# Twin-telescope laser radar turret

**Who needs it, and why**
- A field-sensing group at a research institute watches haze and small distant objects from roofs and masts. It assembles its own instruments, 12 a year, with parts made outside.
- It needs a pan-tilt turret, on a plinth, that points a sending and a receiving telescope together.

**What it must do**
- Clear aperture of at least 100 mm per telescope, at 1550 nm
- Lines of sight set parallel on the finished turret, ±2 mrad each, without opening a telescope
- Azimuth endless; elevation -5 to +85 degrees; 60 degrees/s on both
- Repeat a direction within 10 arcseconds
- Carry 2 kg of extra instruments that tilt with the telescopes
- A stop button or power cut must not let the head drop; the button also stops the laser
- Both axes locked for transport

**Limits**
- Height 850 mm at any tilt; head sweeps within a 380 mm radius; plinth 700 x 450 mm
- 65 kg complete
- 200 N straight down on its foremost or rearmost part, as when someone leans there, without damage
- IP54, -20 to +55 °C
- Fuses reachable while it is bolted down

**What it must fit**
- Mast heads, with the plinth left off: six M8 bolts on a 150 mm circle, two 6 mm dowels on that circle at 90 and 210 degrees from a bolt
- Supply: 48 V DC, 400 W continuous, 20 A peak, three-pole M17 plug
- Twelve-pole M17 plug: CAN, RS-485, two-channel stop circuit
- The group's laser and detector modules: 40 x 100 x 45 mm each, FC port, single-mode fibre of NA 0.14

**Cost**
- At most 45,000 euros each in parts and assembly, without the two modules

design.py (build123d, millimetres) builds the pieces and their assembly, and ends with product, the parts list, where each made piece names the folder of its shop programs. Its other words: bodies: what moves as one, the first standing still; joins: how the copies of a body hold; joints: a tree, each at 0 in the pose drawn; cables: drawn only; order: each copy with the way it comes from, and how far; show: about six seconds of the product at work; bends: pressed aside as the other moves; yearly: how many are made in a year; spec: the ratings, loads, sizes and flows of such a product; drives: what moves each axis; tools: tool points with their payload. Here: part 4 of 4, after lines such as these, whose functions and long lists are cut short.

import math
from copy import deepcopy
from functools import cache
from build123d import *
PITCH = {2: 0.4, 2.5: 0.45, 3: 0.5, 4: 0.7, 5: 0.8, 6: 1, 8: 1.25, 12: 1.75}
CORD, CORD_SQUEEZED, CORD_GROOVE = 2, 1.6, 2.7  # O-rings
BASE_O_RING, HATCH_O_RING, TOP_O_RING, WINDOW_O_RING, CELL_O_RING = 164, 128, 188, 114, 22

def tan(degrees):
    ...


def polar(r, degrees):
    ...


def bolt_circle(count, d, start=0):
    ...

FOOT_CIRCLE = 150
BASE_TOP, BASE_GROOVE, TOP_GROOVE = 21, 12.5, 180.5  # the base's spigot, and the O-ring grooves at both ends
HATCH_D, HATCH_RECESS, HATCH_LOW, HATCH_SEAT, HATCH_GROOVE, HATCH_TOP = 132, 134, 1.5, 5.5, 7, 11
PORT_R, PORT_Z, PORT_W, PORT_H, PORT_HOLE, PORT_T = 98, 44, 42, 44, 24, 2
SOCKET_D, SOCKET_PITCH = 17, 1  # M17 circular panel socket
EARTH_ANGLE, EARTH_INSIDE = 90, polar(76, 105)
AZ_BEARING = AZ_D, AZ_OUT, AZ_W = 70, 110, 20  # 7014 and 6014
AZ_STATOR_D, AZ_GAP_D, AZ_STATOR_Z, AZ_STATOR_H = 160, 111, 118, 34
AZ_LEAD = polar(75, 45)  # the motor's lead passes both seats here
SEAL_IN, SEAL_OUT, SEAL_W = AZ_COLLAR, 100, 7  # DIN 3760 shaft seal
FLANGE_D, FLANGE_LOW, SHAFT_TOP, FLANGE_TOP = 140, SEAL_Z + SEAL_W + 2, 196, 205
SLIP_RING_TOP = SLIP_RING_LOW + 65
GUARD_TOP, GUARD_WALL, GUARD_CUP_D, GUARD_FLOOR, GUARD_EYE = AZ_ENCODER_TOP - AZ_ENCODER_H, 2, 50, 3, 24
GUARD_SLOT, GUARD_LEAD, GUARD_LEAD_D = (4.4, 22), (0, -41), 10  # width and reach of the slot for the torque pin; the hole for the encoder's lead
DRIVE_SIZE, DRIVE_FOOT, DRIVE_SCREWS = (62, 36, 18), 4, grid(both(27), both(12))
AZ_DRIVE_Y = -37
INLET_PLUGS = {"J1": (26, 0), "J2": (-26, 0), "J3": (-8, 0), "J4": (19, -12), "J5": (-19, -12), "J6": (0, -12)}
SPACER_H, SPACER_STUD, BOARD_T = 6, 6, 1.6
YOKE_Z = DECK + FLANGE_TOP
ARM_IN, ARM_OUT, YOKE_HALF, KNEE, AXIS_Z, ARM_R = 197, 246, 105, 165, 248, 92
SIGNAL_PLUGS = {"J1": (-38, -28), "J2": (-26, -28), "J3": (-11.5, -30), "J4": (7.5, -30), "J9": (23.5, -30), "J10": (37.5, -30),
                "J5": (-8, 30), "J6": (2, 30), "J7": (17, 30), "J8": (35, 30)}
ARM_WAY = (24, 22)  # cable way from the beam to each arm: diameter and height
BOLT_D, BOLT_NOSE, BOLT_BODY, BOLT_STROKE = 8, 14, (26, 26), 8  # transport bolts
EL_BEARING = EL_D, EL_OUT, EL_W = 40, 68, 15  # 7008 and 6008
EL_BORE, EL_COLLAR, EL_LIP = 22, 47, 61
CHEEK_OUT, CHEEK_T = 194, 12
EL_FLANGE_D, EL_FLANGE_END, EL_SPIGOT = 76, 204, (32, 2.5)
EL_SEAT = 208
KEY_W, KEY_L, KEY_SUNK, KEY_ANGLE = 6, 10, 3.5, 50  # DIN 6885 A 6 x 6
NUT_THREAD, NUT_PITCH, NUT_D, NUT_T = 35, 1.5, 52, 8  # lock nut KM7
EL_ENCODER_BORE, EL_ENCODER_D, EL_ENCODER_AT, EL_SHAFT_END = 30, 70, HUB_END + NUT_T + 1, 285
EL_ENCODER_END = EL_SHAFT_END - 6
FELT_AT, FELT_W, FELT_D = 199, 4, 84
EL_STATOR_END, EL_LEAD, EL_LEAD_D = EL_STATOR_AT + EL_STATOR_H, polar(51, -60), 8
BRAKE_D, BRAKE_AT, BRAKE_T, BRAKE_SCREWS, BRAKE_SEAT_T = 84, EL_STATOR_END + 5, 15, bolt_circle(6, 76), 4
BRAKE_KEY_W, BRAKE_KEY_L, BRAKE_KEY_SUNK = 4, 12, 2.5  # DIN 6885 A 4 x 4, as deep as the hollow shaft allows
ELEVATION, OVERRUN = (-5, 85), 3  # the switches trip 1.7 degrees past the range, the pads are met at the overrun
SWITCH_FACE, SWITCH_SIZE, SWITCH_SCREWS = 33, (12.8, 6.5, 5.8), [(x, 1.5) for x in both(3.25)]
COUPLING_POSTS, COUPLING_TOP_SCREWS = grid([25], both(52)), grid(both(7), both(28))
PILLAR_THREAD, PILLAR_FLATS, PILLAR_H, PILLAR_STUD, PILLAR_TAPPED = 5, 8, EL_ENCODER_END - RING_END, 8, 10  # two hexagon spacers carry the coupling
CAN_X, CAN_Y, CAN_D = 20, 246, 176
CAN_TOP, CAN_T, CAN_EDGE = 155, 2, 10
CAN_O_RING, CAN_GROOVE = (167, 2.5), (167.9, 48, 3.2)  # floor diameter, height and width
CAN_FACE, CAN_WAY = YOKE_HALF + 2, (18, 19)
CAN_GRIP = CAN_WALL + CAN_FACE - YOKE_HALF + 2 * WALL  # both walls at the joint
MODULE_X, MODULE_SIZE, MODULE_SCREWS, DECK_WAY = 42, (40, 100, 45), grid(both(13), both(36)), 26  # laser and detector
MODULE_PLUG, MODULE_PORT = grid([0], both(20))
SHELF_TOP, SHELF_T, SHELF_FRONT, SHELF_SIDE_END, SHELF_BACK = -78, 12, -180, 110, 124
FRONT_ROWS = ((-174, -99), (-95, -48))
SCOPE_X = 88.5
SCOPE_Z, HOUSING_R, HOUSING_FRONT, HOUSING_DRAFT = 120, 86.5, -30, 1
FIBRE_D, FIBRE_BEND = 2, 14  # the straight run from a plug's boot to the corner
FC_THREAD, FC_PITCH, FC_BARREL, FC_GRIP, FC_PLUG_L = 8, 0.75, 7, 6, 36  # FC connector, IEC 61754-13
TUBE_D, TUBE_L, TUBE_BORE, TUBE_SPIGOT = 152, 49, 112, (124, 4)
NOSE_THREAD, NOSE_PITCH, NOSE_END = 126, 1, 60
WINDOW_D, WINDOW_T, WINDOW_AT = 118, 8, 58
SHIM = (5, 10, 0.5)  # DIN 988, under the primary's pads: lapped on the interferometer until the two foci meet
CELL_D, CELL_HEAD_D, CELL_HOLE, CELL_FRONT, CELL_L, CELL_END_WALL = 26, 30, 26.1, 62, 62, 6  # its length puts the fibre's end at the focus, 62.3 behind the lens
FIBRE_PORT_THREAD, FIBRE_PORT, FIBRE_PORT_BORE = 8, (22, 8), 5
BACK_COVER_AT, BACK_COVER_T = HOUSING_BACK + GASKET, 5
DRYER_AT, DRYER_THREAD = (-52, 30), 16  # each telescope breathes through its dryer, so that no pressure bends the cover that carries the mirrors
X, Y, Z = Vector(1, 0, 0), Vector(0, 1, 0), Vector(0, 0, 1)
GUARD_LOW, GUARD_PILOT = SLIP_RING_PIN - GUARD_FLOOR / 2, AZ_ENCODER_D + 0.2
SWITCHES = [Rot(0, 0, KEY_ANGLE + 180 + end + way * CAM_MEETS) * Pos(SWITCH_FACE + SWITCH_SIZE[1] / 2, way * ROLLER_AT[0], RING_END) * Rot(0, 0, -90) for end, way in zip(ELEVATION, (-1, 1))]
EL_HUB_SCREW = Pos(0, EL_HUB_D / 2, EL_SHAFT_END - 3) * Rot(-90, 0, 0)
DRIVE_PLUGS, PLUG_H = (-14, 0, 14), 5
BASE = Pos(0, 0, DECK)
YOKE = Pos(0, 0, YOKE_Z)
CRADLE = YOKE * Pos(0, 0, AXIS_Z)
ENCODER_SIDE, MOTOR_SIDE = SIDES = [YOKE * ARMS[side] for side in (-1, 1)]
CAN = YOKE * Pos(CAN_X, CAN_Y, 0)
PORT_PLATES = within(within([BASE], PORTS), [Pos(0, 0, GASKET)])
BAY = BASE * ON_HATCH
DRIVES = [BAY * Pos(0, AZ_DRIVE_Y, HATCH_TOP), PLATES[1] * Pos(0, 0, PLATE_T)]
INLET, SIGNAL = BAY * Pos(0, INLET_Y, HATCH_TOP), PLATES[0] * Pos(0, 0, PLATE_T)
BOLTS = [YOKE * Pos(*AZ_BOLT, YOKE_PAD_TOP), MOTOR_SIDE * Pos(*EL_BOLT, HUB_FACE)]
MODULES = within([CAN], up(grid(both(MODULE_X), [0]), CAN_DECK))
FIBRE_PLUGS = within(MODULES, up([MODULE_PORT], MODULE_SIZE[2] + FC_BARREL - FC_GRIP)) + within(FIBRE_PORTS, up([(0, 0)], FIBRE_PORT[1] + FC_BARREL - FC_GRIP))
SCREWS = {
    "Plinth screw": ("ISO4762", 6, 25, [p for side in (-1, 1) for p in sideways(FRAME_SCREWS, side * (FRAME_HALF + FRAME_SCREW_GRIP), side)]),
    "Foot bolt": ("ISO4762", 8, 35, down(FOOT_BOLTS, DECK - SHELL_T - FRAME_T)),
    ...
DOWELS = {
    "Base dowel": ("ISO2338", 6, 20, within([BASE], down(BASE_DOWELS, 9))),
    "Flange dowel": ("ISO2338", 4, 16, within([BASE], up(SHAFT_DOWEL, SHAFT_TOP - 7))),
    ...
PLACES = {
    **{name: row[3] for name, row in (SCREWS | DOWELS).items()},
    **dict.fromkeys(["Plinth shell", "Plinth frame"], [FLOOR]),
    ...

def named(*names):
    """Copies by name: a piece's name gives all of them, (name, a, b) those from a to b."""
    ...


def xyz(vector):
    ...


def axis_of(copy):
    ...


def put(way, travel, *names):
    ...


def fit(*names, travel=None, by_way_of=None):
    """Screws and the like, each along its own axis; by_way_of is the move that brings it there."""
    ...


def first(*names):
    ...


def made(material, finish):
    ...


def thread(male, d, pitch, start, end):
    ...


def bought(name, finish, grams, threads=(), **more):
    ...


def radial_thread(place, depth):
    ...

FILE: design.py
SILVER, DARK = "#b9b8bc paint", "#3f3b3c paint"
WROUGHT, CAST, SHEET, SHAFT = "aluminium 6061-T6", "aluminium A356", "aluminium 5052-H32", "alloy steel 42CrMo4"
MADE = {
    "Plinth shell": made(SHEET, DARK), "Plinth end": made(WROUGHT, DARK), "Plinth frame": made(WROUGHT, "aluminium"),
    **dict.fromkeys(["Pedestal", "Yoke", "Side cover", "Housing"], made(CAST, SILVER)),  # the foundry brings them to T6 before they are machined
    **dict.fromkeys(["Base plate", "Hatch", "Top seat", "Canister foot", "Shelf", "Riser", "Left cheek", "Right cheek", "Level block", "Back cover"], made(WROUGHT, SILVER)),
    "Tube": {**made(WROUGHT, SILVER), "threads": [thread(True, NOSE_THREAD, NOSE_PITCH, Z * NOSE_END, Z * (TUBE_L + 3))]},
    "Bezel": {**made(WROUGHT, SILVER), "threads": [thread(False, NOSE_THREAD, NOSE_PITCH, Z * TUBE_L, Z * (NOSE_END - 2))]},
    **dict.fromkeys(["Connector plate", "Service cover", "Floor plate", "Canister", "Canister lid"], made(SHEET, SILVER)),
    **dict.fromkeys(["Bearing seat", "Motor seat", "Encoder seat", "Output flange", "Encoder stub", "Guard", "Encoder sleeve", "Motor sleeve", "Brake seat", "Clamp ring", "Stop seat"], made(WROUGHT, "aluminium")),
    **dict.fromkeys(["Optics rail", "Lens cell"], made(WROUGHT, "black anodised aluminium")),
    **dict.fromkeys(["Primary mirror", "Secondary mirror"], made(WROUGHT, "gold")),
    "Azimuth shaft": made(SHAFT, "steel"), "Elevation shaft": made(SHAFT, "nickel"),
    **dict.fromkeys(["Seal sleeve", "Rotor spacer"], made("stainless steel 303", "stainless steel")),
    "Contact arm": made("steel C45", "zinc steel"),
    "Stator coupling": {**made("stainless spring steel 301", "stainless steel"), "flexible": True},
    "Counterweight": made("mild steel S235", SILVER),
    **dict.fromkeys(["Side gasket", "Port gasket", "Service gasket", "Stop pad"], made("rubber EPDM", "black rubber")),
    **dict.fromkeys(["Floor gasket", "Lid gasket", "Back gasket"], made("foam", "black rubber")),  # closed-cell EPDM
    "Board plate": made(WROUGHT, "aluminium"),
    **dict.fromkeys(["Signal board", "Inlet board"], made("FR4", "green plastic")),
}
AZ_MOTOR = "frameless torque motor 160 x 34, 48 V, 10 N m at 4 A, 28 N m peak at 11 A"
EL_MOTOR = "frameless torque motor 120 x 30, 48 V, 4.5 N m at 2.5 A, 12 N m peak at 7 A"
BRAKE = "spring-applied power-off brake 84 x 15, 6 N m, 48 V 12 W, hub bore 30 with keyway"
AZ_ENCODER = "absolute ring encoder 104 x 44, 23 bit, BiSS-C, 5 V"
EL_ENCODER = "absolute hollow-shaft encoder 70 x 30, 23 bit, BiSS-C, 5 V"
SLIP_RING = "capsule slip ring 29 x 65, 4 ways of 10 A and 14 ways of 2 A"
SWITCH = "subminiature snap-action switch with roller lever, trips 1 mm in, 1.5 mm overtravel, 30 V 0.1 A"
TRANSPORT_BOLT = "latching solenoid bolt 8 x 8 with contact switch, M14 x 1, 12 V 12 W"
MODULE_THREADS = [*(thread(False, 3, PITCH[3], (x, y, 0), (x, y, 7)) for x, y in MODULE_SCREWS),
                  thread(True, FC_THREAD, FC_PITCH, (*MODULE_PORT, MODULE_SIZE[2] + FC_BARREL), (*MODULE_PORT, MODULE_SIZE[2]))]
SOCKET_THREAD = [thread(True, SOCKET_D, SOCKET_PITCH, Z * 0, Z * -8)]
BOUGHT = {
    **{name: {"bought": f"{standard} M{d}x{length}", "finish": "stainless steel"} for name, (standard, d, length, _) in SCREWS.items()},  # A2-70
    **{name: {"bought": f"{standard} {d}x{length}"} for name, (standard, d, length, _) in DOWELS.items()},
    **{f"{number} {part} ring": bought(f"{kind} {number}, {size[0]} x {size[1]} x {size[2]}", "steel", round(grams * share), material="bearing steel 100Cr6")
       for number, kind, size, grams in ((7014, "greased angular contact ball bearing, matched back to back, light preload, P4", AZ_BEARING, 600), (6014, "sealed deep groove ball bearing", AZ_BEARING, 600),
                                         (7008, "greased angular contact ball bearing, matched back to back, light preload, P4", EL_BEARING, 190), (6008, "sealed deep groove ball bearing", EL_BEARING, 190))
       for part, share in (("inner", 0.35), ("outer", 0.65))},
    "Azimuth stator": bought(AZ_MOTOR, "copper", 1550), "Azimuth rotor": bought(AZ_MOTOR, "blackened steel", 750),
    "Elevation stator": bought(EL_MOTOR, "copper", 850), "Elevation rotor": bought(EL_MOTOR, "blackened steel", 480),
    "Azimuth encoder": bought(AZ_ENCODER, "black plastic", 120), "Azimuth encoder hub": bought(AZ_ENCODER, "aluminium", 40),
    "Elevation encoder": bought(EL_ENCODER, "black anodised aluminium", 90, [thread(False, 3, PITCH[3], (x, y, EL_ENCODER_END), (x, y, EL_ENCODER_END - 7)) for x, y in COUPLING_TOP_SCREWS]),
    "Elevation encoder hub": bought(EL_ENCODER, "stainless steel", 70, [radial_thread(EL_HUB_SCREW, 6)]),
    "Brake": bought(BRAKE, "blackened steel", 420), "Brake hub": bought(BRAKE, "steel", 130, [radial_thread(EL_HUB_SCREW, 6)]),
    "Slip ring rotor": bought(SLIP_RING, "black plastic", 110), "Slip ring stator": bought(SLIP_RING, "brass", 60),
    "Servo drive": bought("servo drive 48 V, 6 A, 12 A peak, with safe torque off, BiSS-C input and brake output", "blue plastic", 60),
    "Bolt case": bought(TRANSPORT_BOLT, "zinc steel", 80, [thread(True, BOLT_NOSE, 1, Z * 0, Z * -12)]), "Bolt plunger": bought(TRANSPORT_BOLT, "stainless steel", 14),
    "Laser": bought("pulsed fibre laser module 1550 nm, 12 V 10 W, with interlock input", "gold paint", 420, MODULE_THREADS),
    "Detector": bought("cooled single-photon detector module with time tagger, 12 V 6 W", "black paint", 400, MODULE_THREADS),
    "Supply socket": bought("M17 panel socket, 3 poles, 60 V 20 A, keyed, IP67", "nickel", 18, SOCKET_THREAD),
    "Data socket": bought("M17 panel socket, 12 poles, 60 V 3 A, keyed, IP67", "nickel", 18, SOCKET_THREAD),
    "Socket nut": bought("ring nut M17 x 1", "nickel", 4, [thread(False, SOCKET_D, SOCKET_PITCH, Z * 0, Z * -4)]),
    "Earth post": bought("earthing post M4", "nickel", 7, [thread(True, 4, PITCH[4], Z * 0, Z * -6)]),
    "Spacer": bought("hexagon spacer M3 x 6, male and female", "brass", 1, [thread(True, 3, PITCH[3], Z * 0, Z * -SPACER_STUD), thread(False, 3, PITCH[3], Z * SPACER_H, Z * 0.5)]),
    "Coupling pillar": bought(f"hexagon spacer M{PILLAR_THREAD} x {PILLAR_H}, male and female", "stainless steel", 15,
                              [thread(True, PILLAR_THREAD, PITCH[PILLAR_THREAD], Z * 0, Z * -PILLAR_STUD), thread(False, PILLAR_THREAD, PITCH[PILLAR_THREAD], Z * PILLAR_H, Z * (PILLAR_H - PILLAR_TAPPED))]),
    "Lip seal": bought(f"radial shaft seal DIN 3760 {SEAL_IN} x {SEAL_OUT} x {SEAL_W}", "black rubber", 25, material="rubber NBR"),
    "Felt ring": bought(f"felt ring {EL_FLANGE_D} x {FELT_D} x {FELT_W}", "grey felt", 2, material="felt"),
    **{f"{name} O-ring": {"bought": f"ORING {inside}x{cord}"}
       for name, inside, cord in (("Base", BASE_O_RING, CORD), ("Hatch", HATCH_O_RING, CORD), ("Top", TOP_O_RING, CORD), ("Window", WINDOW_O_RING, CORD), ("Cell", CELL_O_RING, CORD), ("Canister", *CAN_O_RING))},
    "Shim": bought("shim washer DIN 988 {} x {} x {}".format(*SHIM), "stainless steel", 0.2, material="stainless steel 304"),
    "Limit switch": bought(SWITCH, "black plastic", 1), "Switch lever": bought(SWITCH, "stainless steel", 0.1, flexible=True),
    "Breather": bought("elbow breather with membrane, M5", "stainless steel", 8, [thread(True, 5, PITCH[5], Z * 0, Z * -4)]),
    **{name: bought(f"parallel key DIN 6885 A {width} x {width} x {length}", "steel", 2, material="steel C45") for name, width, length in (("Key", KEY_W, KEY_L), ("Brake key", BRAKE_KEY_W, BRAKE_KEY_L))},
    "Lock nut": bought("lock nut KM7, M35 x 1.5", "steel", 53, [thread(False, NUT_THREAD, NUT_PITCH, Z * 0, Z * NUT_T)]),
    "Level": bought("circular level 33 x 10 in an aluminium case", "aluminium", 20),
    "Window": bought(f"infrared window {WINDOW_D} x {WINDOW_T}, black filter glass, coated", "#06060c plastic", 230, material="glass"),
    "Lens": bought("aspheric lens 22, focal length 65", "clear", 3, material="glass"),
    "Wave plate": bought("quarter-wave plate 22 x 2, 1550 nm", "clear", 2, material="glass"),
    "Filter": bought("band-pass filter 22 x 2, 1550 nm", "#7a3fa0 plastic", 2, material="glass"),
    "Fibre port": bought("sealed FC fibre port, M8 x 0.75, with locking fine screws for focus and centring, 1 mm each way", "nickel", 22,
                         [thread(True, FIBRE_PORT_THREAD, FC_PITCH, Z * 0, Z * (1 - CELL_END_WALL)), thread(True, FC_THREAD, FC_PITCH, Z * (FIBRE_PORT[1] + FC_BARREL), Z * FIBRE_PORT[1])]),
    "Fibre plug": bought("sealed FC plug with boot, on a patch cord of bend-insensitive single-mode fibre G.657.A2", "nickel", 5, [thread(False, FC_THREAD, FC_PITCH, Z * 0, Z * FC_GRIP)]),
    "Dryer": bought("desiccant breather with membrane, M16 x 1.5, IP67", "aluminium", 14, [thread(True, DRYER_THREAD, 1.5, Z * 0, Z * -BACK_COVER_T)]),
    **{name: bought(kind, "black rubber", grams, material="rubber EPDM") for name, kind, grams in (
        ("Arm grommet", f"open grommet {ARM_WAY[0]}", 1), ("Cable bush", f"sleeve grommet {CAN_WAY[0]} x {CAN_GRIP}", 3), ("Shaft plug", f"split sealing plug {EL_BORE} x {FIBRE_D}", 4))},
}

ON_YOKE = named("Yoke", "Azimuth shaft", "Seal sleeve", "Output flange", "Encoder stub", "Azimuth rotor", "Azimuth encoder hub", "Slip ring rotor", "7014 inner ring",
                "6014 inner ring", "Floor plate", "Side cover", "Side gasket", "Board plate", "Signal board", "Encoder sleeve", "Motor sleeve", "Clamp ring", "Elevation stator",
                "Elevation encoder", "7008 outer ring", "6008 outer ring", "Felt ring", "Stop seat", "Stop pad", "Limit switch", "Switch lever", "Cable bush", "Arm grommet",
                "Floor gasket", "Lid gasket", "Canister O-ring", "Bolt case", "Breather", "Canister foot", "Canister", "Canister lid", "Laser", "Detector", ("Fibre plug", 1, 2),
                "Stator coupling", "Coupling screw", "Coupling pillar", "Pillar screw",
                "Brake seat", "Brake", "Brake screw", "Servo drive-2", ("Spacer", 5, 8), ("Drive screw", 5, 8), ("Board screw", 5, 8), "Rotor bolt", "Stub screw",
                "Slip ring screw", "Flange screw", "Yoke bolt", "Floor screw", "Sleeve screw", "Ring screw", "Elevation stator bolt", "Stop screw", "Switch screw", "Plate screw",
                "Cover screw", "Canister bolt", "Canister plug", "Canister screw", "Lid screw", "Module screw", "Flange dowel", "Yoke dowel", "Stop dowel", "Ring dowel", "Canister dowel")
ON_CRADLE = named("Shelf", "Riser", "Left cheek", "Right cheek", "Elevation shaft", "Rotor spacer", "Contact arm", "Elevation rotor", "Elevation encoder hub", "7008 inner ring",
                  "6008 inner ring", "Key", "Lock nut", "Shaft plug", "Level block", "Level", "Housing", "Tube", "Bezel", "Window", "Window O-ring", "Primary mirror",
                  "Secondary mirror", "Optics rail", "Lens cell", "Lens", "Wave plate", "Filter", "Fibre port", "Back cover", "Back gasket", "Dryer", ("Fibre plug", 3, 4), "Shim",
                  "Cell O-ring", "Brake hub", "Brake key", "Counterweight", "Elevation hub screw", "Shelf screw", "Cheek screw", "Riser screw", "Foot screw", "Block screw", "Level screw", "Tube screw",
                  "Back screw", "Mirror screw", "Rail screw", "Secondary screw", "Cell screw", "Weight screw", "Shaft dowel", "Shelf dowel", "Riser dowel", "Mirror dowel", "Rail dowel", "Secondary dowel", "Back dowel")


def pairs(kind, ones, others):
    """Each of the ones joined to its share of the others."""
    ones, others = named(ones), named(others)
    return [[one, others[k * len(others) // len(ones)], kind] for k, one in enumerate(ones)]


# Dowels are m6 in H7 and set with retaining compound. Every thread, the lock nuts' too, takes sealing thread-locker, and machined faces that close a room
# (flange to shaft and yoke, sleeves to arms, canister to yoke, tubes to housings) take anaerobic sealant; none of these films is drawn
JOINS = [*pairs("press", "7014 inner ring", "Azimuth shaft"), *pairs("press", "6014 inner ring", "Azimuth shaft"), *pairs("press", "7008 inner ring", "Elevation shaft-1"),
         *pairs("press", "6008 inner ring", "Elevation shaft-2"), *pairs("press", "Lip seal", "Top seat"), *pairs("press", "Flange dowel", "Azimuth shaft"),
         *pairs("press", "Yoke dowel", "Output flange"), *pairs("press", "Shaft dowel", "Elevation shaft"), *pairs("press", "Shelf dowel", "Shelf"), *pairs("press", "Riser dowel", "Shelf"),
         *pairs("press", "Mirror dowel", "Back cover"), *pairs("glue", "Stop pad", "Stop seat"), *pairs("glue", "Lens", "Lens cell"), *pairs("glue", "Wave plate", "Lens cell-1"),
         *pairs("glue", "Filter", "Lens cell-2"), *pairs("glue", "Seal sleeve", "Azimuth shaft"), *pairs("press", "Base dowel", "Base plate"), *pairs("press", "Rail dowel", "Optics rail"),
         *pairs("press", "Secondary dowel", "Optics rail"), *pairs("press", "Back dowel", "Housing"), *pairs("press", "Stop dowel", "Clamp ring"), *pairs("press", "Ring dowel", "Encoder sleeve"), *pairs("press", "Canister dowel", "Yoke")]


def bearing(number, k=1):
    return f"{number} inner ring-{k}", f"{number} outer ring-{k}"


def telescope(k):
    """The mirrors and the lens are aligned on the back cover, then go into the housing as one."""
    own = lambda name: (name, (k - 1) * (n := len(PLACES[name]) // 2) + 1, k * n)
    return [{"group": f"lens {k}", "steps": [first(own("Lens cell")), put(-Y, 50, own("Cell O-ring")), put(-Y, 12, own("Lens")), put(-Y, 5, "Wave plate" if k == 1 else "Filter"), put(Y, 8, own("Fibre port"))]},
            {"group": f"rail {k}", "steps": [first(own("Optics rail")), *fit(own("Secondary dowel"), own("Rail dowel")), put(Z, 8, own("Secondary mirror")), *fit(own("Secondary screw"))]},
            {"group": f"optics {k}", "steps": [first(own("Back cover")), *fit(own("Mirror dowel")), put(-Y, 20, f"@rail {k}"), *fit(own("Rail screw")), put(Y, 60, f"@lens {k}"), *fit(own("Cell screw")),
                                               put(-Y, 10, own("Shim")), put(-Y, 20, own("Primary mirror")), *fit(own("Mirror screw")), put(Y, 32, own("Dryer"))]},
            {"group": f"telescope {k}", "steps": [first(own("Housing")), *fit(own("Back dowel")), put(Y, 30, own("Back gasket")), put(Y, 150, f"@optics {k}"), *fit(own("Back screw"))]},
            put(Z, 220, f"@telescope {k}"), *fit(own("Foot screw")), put(Y, 15, own("Counterweight")), *fit(own("Weight screw"))]


ORDER = [
    {"group": "spindle", "steps": [
        first("Bearing seat"), put(Z, 50, *bearing(7014, 1)), put(Z, 30, *bearing(7014, 2)), put(Z, 50, "Azimuth shaft"),
        put(Z, 95, "Motor seat"), *fit("Motor seat screw"), put(Z, 85, "Azimuth stator", "Azimuth rotor"), *fit("Azimuth stator bolt", "Rotor bolt"),
        put(Z, 40, *bearing(6014)), put(Z, 20, "Seal sleeve"), *fit("Flange dowel"),  # the shaft's bare lower end stands on the anvil
        put(-Z, 15, "Encoder stub"), *fit("Stub screw"), put(-Z, 35, "Encoder seat"), *fit("Encoder seat screw"), put(-Z, 25, "Azimuth encoder", "Azimuth encoder hub"),
        put(-Z, 70, "Slip ring rotor", "Slip ring stator"), *fit("Slip ring screw"), put(-Z, 25, "Guard"), *fit("Encoder screw")]},
    {"group": "top seat", "steps": [first("Top seat"), put(Z, 20, "Lip seal"), put(-Z, 35, "Top O-ring")]},
    *[{"group": f"port {k}", "steps": [first(f"Connector plate-{k}"), *fit(socket, travel=18), put(-axis_of(f"Socket nut-{k}"), 15, f"Socket nut-{k}")]}
      for k, socket in ((1, "Data socket"), (2, "Supply socket"))],
    {"group": "base", "steps": [first("Base plate"), put(Z, 15, "Base O-ring"), *fit("Earth post", travel=8), *fit("Earth screw", "Base dowel")]},
    {"group": "hatch", "steps": [
        first("Hatch"), put(Z, 10, "Hatch O-ring"), put(Z, 15, "Servo drive-1"), *fit(("Drive screw", 1, 4)),
        put(Z, 12, ("Spacer", 1, 4)), put(Z, 10, "Inlet board"), *fit(("Board screw", 1, 4))]},
    {"group": "stand", "steps": [  # on the bench, where the underside is open to a straight driver
        first("Pedestal"), put(Z, 190, "@spindle"), *fit("Seat screw"), put(Z, 50, "@top seat"), *fit("Top seat screw"), put(Z, 25, "Output flange"), *fit("Flange screw", "Yoke dowel"),
        *fit("Port gasket", travel=20), *[put(axis_of(f"Connector plate-{k}"), 20, f"@port {k}") for k in (1, 2)], *fit("Port screw"), put(-Z, 40, "@base"), *fit("Base screw"),
        put(-Z, 30, "Plinth shell"), put(-Z, 130, "Plinth frame"), *fit("Foot bolt"), put(-Z, 170, "@hatch"), *fit("Hatch screw"), *fit("Service gasket", travel=35), *fit("Service cover", travel=35), *fit("Service screw"),
        put(-X, 20, "Plinth end-1"), put(X, 20, "Plinth end-2"), *fit("Plinth screw", travel=65)]},
    {"put": ["@stand"]},
    put(Z, 30, "Yoke"), *fit("Yoke bolt", "Canister dowel"), put(Z, 50, "Bolt case-1", "Bolt plunger-1"), put(X, 50, "Bolt case-2", "Bolt plunger-2"), *fit("Breather", "Arm grommet", travel=10),
    put(-X, 50, "Board plate-1"), put(X, 50, "Board plate-2"), *fit("Plate screw"), put(-X, 45, ("Spacer", 5, 8)), put(-X, 40, "Signal board"), *fit(("Board screw", 5, 8)),
    put(X, 45, "Servo drive-2"), *fit(("Drive screw", 5, 8)), put(Z, 30, "Floor gasket"), put(Z, 30, "Floor plate"), *fit("Floor screw"),  # the floor closes over the harness and both patch cords
    {"group": "cradle", "steps": [
        first("Shelf"), *fit("Shelf dowel", "Riser dowel"), put(Z, 20, "Left cheek", "Right cheek"), *fit("Shelf screw"), put(Z, 170, "Riser"), *fit("Riser screw"),
        put(Z, 10, "Level block"), *fit("Block screw"), put(Z, 10, "Level"), *fit("Level screw")]},
    {"group": "stops", "steps": [first("Clamp ring"), *fit("Stop dowel"), put(-X, 20, "Stop seat", "Limit switch", "Switch lever"), *fit("Stop screw", "Switch screw"), *fit("Stop pad", travel=5)]},
    {"group": "encoder cartridge", "steps": [
        first("Encoder sleeve"), *fit("Ring dowel"), put(X, 10, "Felt ring-1"), put(-X, 35, *bearing(7008, 1)), put(-X, 20, *bearing(7008, 2)), put(-X, 10, "@stops"), *fit("Ring screw"),
        put(X, 95, "Elevation shaft-1"), *fit(("Shaft dowel", 1, 2)), {"put": ["Key-1"], "path": [xyz(axis_of("Key-1") * 4), [-45, 0, 0]]}, put(-X, 50, "Contact arm"), put(-X, 40, "Lock nut-1"),
        *fit("Coupling pillar", travel=45), put(-X, 30, "Elevation encoder", "Elevation encoder hub"), *fit("Elevation hub screw-1"), put(-X, 45, "Stator coupling"),
        *fit("Coupling screw", "Pillar screw")]},
    {"group": "motor cartridge", "steps": [
        first("Motor sleeve"), put(-X, 10, "Felt ring-2"), put(X, 45, *bearing(6008)), put(-X, 95, "Elevation shaft-2"), *fit(("Shaft dowel", 3, 4)), put(X, 65, "Rotor spacer"),
        *fit("Key-2", travel=8), put(X, 60, "Elevation stator", "Elevation rotor"), put(X, 40, "Lock nut-2"), put(X, 35, "Brake seat"), *fit("Elevation stator bolt"),
        *fit("Brake key", travel=8), put(X, 30, "Brake", "Brake hub"), *fit("Brake screw", "Elevation hub screw-2")]},
    # The cradle comes down midway between the arms, 3 mm from each; the cartridges then go in from outside, and their dowels clock the shafts.
    put(Z, 200, "@cradle"), put(-X, 70, "@encoder cartridge"), *fit(("Cheek screw", 1, 6), travel=24, by_way_of=Z * 130), *fit(("Sleeve screw", 1, 6)),
    put(X, 70, "@motor cartridge"), *fit(("Cheek screw", 7, 12), travel=24, by_way_of=Z * 130), *fit(("Sleeve screw", 7, 12)),
    # The patch cords go through the shafts before the telescopes come down: their plugs are wider than the gap between cheek and housing.
    *telescope(1), *telescope(2),
    put(-Y, 20, "Tube"), *fit("Tube screw", travel=70), put(-Y, 10, "Window O-ring"), put(-Y, 10, "Window"), put(-Y, 20, "Bezel"),
    {"group": "canister", "steps": [first("Canister foot"), put(Z, 10, "Canister O-ring"), put(Z, 10, "Laser", "Detector"), *fit("Module screw")]},
    put(Y, 20, "@canister"), *fit("Canister bolt", travel=240), *fit("Canister plug", travel=20), *fit("Cable bush", travel=45, by_way_of=-Z * 32), *fit("Fibre plug", travel=10),
    *[{"put": named(name), "path": [[0, 0, -2], [0, 60, 0]]} for name in ("Lid gasket", "Canister lid")], *fit("Lid screw"), put(Z, 100, "Canister"), *fit("Canister screw"),
    *fit("Shaft plug", travel=20), put(-X, 50, "Side gasket-1"), put(X, 50, "Side gasket-2"), put(-X, 50, "Side cover-1"), put(X, 50, "Side cover-2"), *fit("Cover screw"),
]


# ================================================================ wiring
def spot(frame, *point):
    return (frame * Pos(*point)).position


def cable(d, finish, body, corners, on_cradle=0):
    """Runs straight from corner to corner and rounds each by four diameters; the last on_cradle corners turn with the cradle."""
    ways = [(b - a).normalized() for a, b in zip(corners, corners[1:])]
    bodies = [body] * (len(corners) - on_cradle) + ["cradle"] * on_cradle
    wanted = [0, *(max(4 * d, 12) * tan(a.get_angle(b) / 2) for a, b in zip(ways, ways[1:])), 0]
    room = [(b - a).length / max(p + q, 0.1) for a, b, p, q in zip(corners, corners[1:], wanted, wanted[1:])]
    through = [(bodies[0], corners[0], ways[0])]
    for k in range(1, len(corners) - 1):
        setback = wanted[k] * min(1, room[k - 1], room[k])
        through += [(bodies[k], corners[k] - ways[k - 1] * setback, ways[k - 1]), (bodies[k], corners[k] + ways[k] * setback, ways[k])]
    through.append((bodies[-1], corners[-1], ways[-1]))
    apart = [row for k, row in enumerate(through) if k == 0 or (row[1] - through[k - 1][1]).length > 1]
    return {"d": d, "finish": finish, "through": [[on, xyz(at), xyz(way)] for on, at, way in apart]}


def twin(d, corners):
    """Two leads side by side on the yoke; at a transport bolt each has two cores, for the coil and for the contact."""
    return [cable(d, finish, "yoke", [corner + Vector(side, side, side) * 0.3 * d for corner in corners]) for side, finish in ((-1, POWER), (1, LINE))]


def route(frame, *points):
    return [spot(frame, *point) for point in points]


def inlet_plug(name, rise):
    return route(INLET, *[(*INLET_PLUGS[name], SPACER_H + BOARD_T + z) for z in (3, rise)])


def signal_plug(name, rise=26):
    return route(SIGNAL, *[(*SIGNAL_PLUGS[name], SPACER_H + BOARD_T + z) for z in (3, rise)])


def drive_plug(k, plug, y=0, rise=14):
    return route(DRIVES[k], *[(DRIVE_PLUGS[plug], y, DRIVE_SIZE[2] + z) for z in (0, rise)])


def socket_lead(k, y=0):
    return route(PORT_PLATES[k], (0, y, PORT_T - 14), (0, y, -26))


LANES = [*bolt_circle(8, 16), (-2.5, 0), (2.5, 0)]


def to_arm(side, lane):
    """From the middle of the beam through the arm's wall; on the right the loom passes behind the transport bolt."""
    y, z = LANES[lane][0], ARM_WAY[1] + LANES[lane][1]
    inward = [(-105, y, z + 8), (-140, y, z)] if side < 0 else [(55, y + 28, z + 8), (112, y + 28, z + 2), (165, y, z)]
    return route(YOKE, *inward, (side * (ARM_OUT - 8), y, z))


def from_module(start, rise, lane):
    """From a plug on a module, down between the two, and through the canister's neck into the beam."""
    dx, dz = lane
    return [start, start + Z * rise, spot(CAN, dx, dz, start.Z + rise - YOKE_Z), spot(CAN, dx, dz, CAN_WAY[1] + dz), spot(YOKE, CAN_X + dx, 62, CAN_WAY[1] + dz + 1)]


def fibre(k, side, lane):
    """It enters the cradle on the elevation axis, through the shaft's plug, and runs back between cheek and housing; the free length in the arm takes the 90 degrees of twist."""
    arm, gap, boot = SIDES[k], side * (CHEEK_OUT - CHEEK_T + SCOPE_X + HOUSING_R) / 2, spot(FIBRE_PLUGS[2 + k], 0, 0, FC_PLUG_L)
    on_cradle = [spot(CRADLE, gap, 0, 0), Vector(gap, boot.Y + FIBRE_BEND, boot.Z), boot + Y * FIBRE_BEND, boot]
    corners = [*from_module(spot(FIBRE_PLUGS[k], 0, 0, FC_PLUG_L), FIBRE_BEND, (4 * side, 4)), *to_arm(side, lane), *route(arm, (0, -170, 275), (0, -70, 288), (0, 0, 289), (0, 0, EL_SEAT)), *on_cradle]
    return cable(FIBRE_D, "black plastic", "yoke", corners, len(on_cradle) + 1)


def switch_lead(k):
    out = route(ENCODER_SIDE * SWITCHES[k], (0, SWITCH_SIZE[1] / 2, 3), (0, 34, 3))
    return [*out, spot(ENCODER_SIDE, (2 * k - 1) * 36, -82, 238), *signal_plug(f"J{5 + k}")[::-1]]


POWER, LINE, EARTH = "red rubber", "grey rubber", "green rubber"
ROTOR_TOP = SLIP_RING_TOP - FLANGE_TOP

CABLES = [
    cable(5, POWER, "base", [*socket_lead(1, 2), spot(BAY, 46, 14, 37), *inlet_plug("J1", 19)[::-1]]),
    cable(3, EARTH, "base", [*socket_lead(1, -3), *route(BASE, (*EARTH_INSIDE, BASE_TOP + 19), (*EARTH_INSIDE, BASE_TOP + 2))]),
    cable(3.5, LINE, "base", [*socket_lead(0), spot(BAY, 52, 0, 37), *inlet_plug("J4", 17)[::-1]]),
    cable(3.5, POWER, "base", [*inlet_plug("J2", 19), spot(BAY, -40, -10, 39), *drive_plug(0, 0, 6, 12)[::-1]]),
    cable(3, LINE, "base", [*inlet_plug("J5", 13), *route(BAY, (-46, 5, 31), (-42, -43, 38)), *drive_plug(0, 0, -6, 11)[::-1]]),
    cable(3.5, POWER, "base", [*inlet_plug("J3", 17), *route(BAY, *[(*polar(r, 135), GUARD_LOW - 3.5) for r in (24, 11)])]),
    cable(3, LINE, "base", [*inlet_plug("J6", 14), spot(BAY, *polar(11, 90), GUARD_LOW - 3.9)]),
    cable(4, POWER, "base", [*drive_plug(0, 2, -9, 13), *route(BASE, (*AZ_LEAD, 44), (*AZ_LEAD, AZ_STATOR_Z))]),
    cable(3, LINE, "base", drive_plug(0, 1, GUARD_LEAD[1] - AZ_DRIVE_Y, GUARD_TOP - HATCH_TOP - DRIVE_SIZE[2])),
    cable(3.5, POWER, "yoke", [*route(YOKE, (0, 5, ROTOR_TOP), (0, 5, 32)), *to_arm(-1, 0), *signal_plug("J1")[::-1]]),
    cable(3.5, LINE, "yoke", [*route(YOKE, (0, -5, ROTOR_TOP), (0, -5, 32)), *to_arm(-1, 4), *signal_plug("J3")[::-1]]),
    cable(3.5, POWER, "yoke", [*signal_plug("J2"), *to_arm(-1, 1)[::-1], *to_arm(1, 1), *drive_plug(1, 0, -6)[::-1]]),
    cable(3.5, LINE, "yoke", [*signal_plug("J4"), *to_arm(-1, 2)[::-1], *to_arm(1, 2), *drive_plug(1, 0, 6, 20)[::-1]]),
    cable(4, POWER, "yoke", [*drive_plug(1, 2, 0, 45), *route(MOTOR_SIDE, *[(*EL_LEAD, EL_STATOR_END + z) for z in (17, 0)])]),
    *twin(1.6, [*route(MOTOR_SIDE, *[(*polar(r, -110), BRAKE_AT + 8) for r in (BRAKE_D / 2, 65)]), *drive_plug(1, 1, 8, 38)[::-1]]),
    cable(3, LINE, "yoke", [*route(ENCODER_SIDE, *[(*polar(r, 225), EL_ENCODER_AT + 7) for r in (EL_ENCODER_D / 2, 48)], (-22, -170, 266)), *to_arm(-1, 3)[::-1], *to_arm(1, 3),
                            *drive_plug(1, 1)[::-1]]),
    *twin(1.2, switch_lead(0)), *twin(1.2, switch_lead(1)),
    *twin(2.2, [*route(BOLTS[0], (0, -BOLT_BODY[0] / 2, 14), (0, -36, 14)), *to_arm(-1, 5), *signal_plug("J7", 34)[::-1]]),
    *twin(2.2, [*route(BOLTS[1], (0, -BOLT_BODY[0] / 2, 16), (0, -110, 16)), *to_arm(1, 8)[::-1], *to_arm(-1, 8), *signal_plug("J8", 34)[::-1]]),
    *[cable(3.5, LINE, "yoke", [*from_module(spot(MODULES[k], *MODULE_PLUG, MODULE_SIZE[2] + PLUG_H), 18, (8 * k - 4, -3)), *to_arm(-1, 7 - k), *signal_plug(f"J{9 + k}")[::-1]]) for k in (0, 1)],
    fibre(0, -1, 9), fibre(1, 1, 9),
]

AXES_CROSS = xyz(CRADLE.position)
product = {
    "name": "Twin-telescope laser radar turret",
    "yearly": 12,
    "pieces": {**{name: {"folder": name.lower().replace(" ", "_"), **row} for name, row in MADE.items()}, **BOUGHT},
    "bodies": {"base": named("Plinth frame", "Pedestal"), "yoke": ON_YOKE, "cradle": ON_CRADLE, "azimuth bolt": ["Bolt plunger-1"], "elevation bolt": ["Bolt plunger-2"]},
    "joins": JOINS,
    "joints": [
        {"name": "azimuth", "type": "hinge", "on": "base", "moves": "yoke", "at": xyz(YOKE.position), "axis": [0, 0, 1]},
        {"name": "elevation", "type": "hinge", "on": "yoke", "moves": "cradle", "at": AXES_CROSS, "axis": [-1, 0, 0], "range": list(ELEVATION)},
        {"name": "azimuth lock", "type": "slide", "on": "yoke", "moves": "azimuth bolt", "at": xyz(BOLTS[0].position), "axis": [0, 0, -1], "range": [0, BOLT_STROKE]},
        {"name": "elevation lock", "type": "slide", "on": "yoke", "moves": "elevation bolt", "at": xyz(BOLTS[1].position), "axis": [-1, 0, 0], "range": [0, BOLT_STROKE]}],
    "drives": [
        {"joint": "azimuth", "by": ["Azimuth stator-1", "Azimuth rotor-1"], "rated": 10, "peak": 28, "speed": 60, "brake": False},
        {"joint": "elevation", "by": ["Elevation stator-1", "Elevation rotor-1"], "rated": 4.5, "peak": 12, "speed": 60, "brake": True},
        {"joint": "azimuth lock", "by": ["Bolt case-1", "Bolt plunger-1"], "rated": 6, "peak": 15, "speed": 100},
        {"joint": "elevation lock", "by": ["Bolt case-2", "Bolt plunger-2"], "rated": 6, "peak": 15, "speed": 100}],
    "bends": [[lever, "Contact arm-1"] for lever in named("Switch lever")],
    "tools": [{"on": "Shelf-1", "at": xyz((CRADLE * Pos(SCOPE_X, FRONT_ROWS[0][1], SHELF_TOP)).position), "payload_kg": 2}],
    # 48 V 20 A (19.2 A with both motors at peak): outside supply > supply socket > 2.5 mm2 > inlet board J1, two contacts a pole. The socket's third pole earths the base.
    # 15 A blade fuse > J2, two contacts a pole > azimuth drive (11 A). 10 A blade fuse > J3 > slip ring > signal board J1 (8.2 A) > J2 > elevation drive (7 A), whose brake output > brake (0.25 A).
    # Both blade fuses are of the 58 V kind. The CAN bus ends in 120 ohms at the console and on the signal board.
    # 12 V 3.5 A: step-down converter on the signal board > J9 laser (0.85 A), J10 detector (0.5 A), and two H-bridges > J7, J8 transport bolts (1 A pulses, with their contact switches).
    # 3.3 V 1 A: converter on the signal board > controller and CAN transceiver. 5 V 0.2 A: each servo drive > its encoder, over the BiSS-C cable.
    # Motors: each on its own drive (6 A, 12 A peak), by three 1 mm2 leads. Limit switches > signal board J5, J6 > J4 > the elevation drive's limit inputs.
    # Data socket > inlet board J4 > J5 azimuth drive, and J6 > slip ring > signal board J3 > J4 elevation drive: CAN, the detector's RS-485 pair, and both channels of the console's stop button,
    # which cuts both drives (safe torque off), with them the brake's output, so that its springs close it, and, by its first channel,
    # the laser (interlock). One fibre runs from the laser to the left telescope, one from the right telescope to the detector.
    # The looms are laced and tied, and the fibres are tied to the cheeks; the ties aren't drawn
    "cables": CABLES,
    "order": ORDER,
    "show": [{"move": {"azimuth": -45, "elevation": 20}, "seconds": 1}, {"move": {"azimuth": 45, "elevation": ELEVATION[1]}, "seconds": 1.6}, {"move": {"azimuth": 110, "elevation": 40}, "seconds": 1.2},
             {"move": {"azimuth": 0, "elevation": 0}, "seconds": 2}, {"move": {"azimuth lock": BOLT_STROKE, "elevation lock": BOLT_STROKE}, "seconds": 0.4}],
    "spec": {"grams": 51000,
             "volts": 48, "watts": 400, "ip": 54, "mates": [["Base plate-1", f"PCD {FOOT_CIRCLE}"]],
             "loads": [{"on": "Canister-1", "newtons": 200, "way": [0, 0, -1], "at": xyz(spot(CAN, 0, 0, CAN_TOP))},
                       {"on": "Shelf-1", "newtons": 200, "way": [0, 0, -1], "at": xyz(spot(CRADLE, 0, SHELF_FRONT, SHELF_TOP))}]},
}
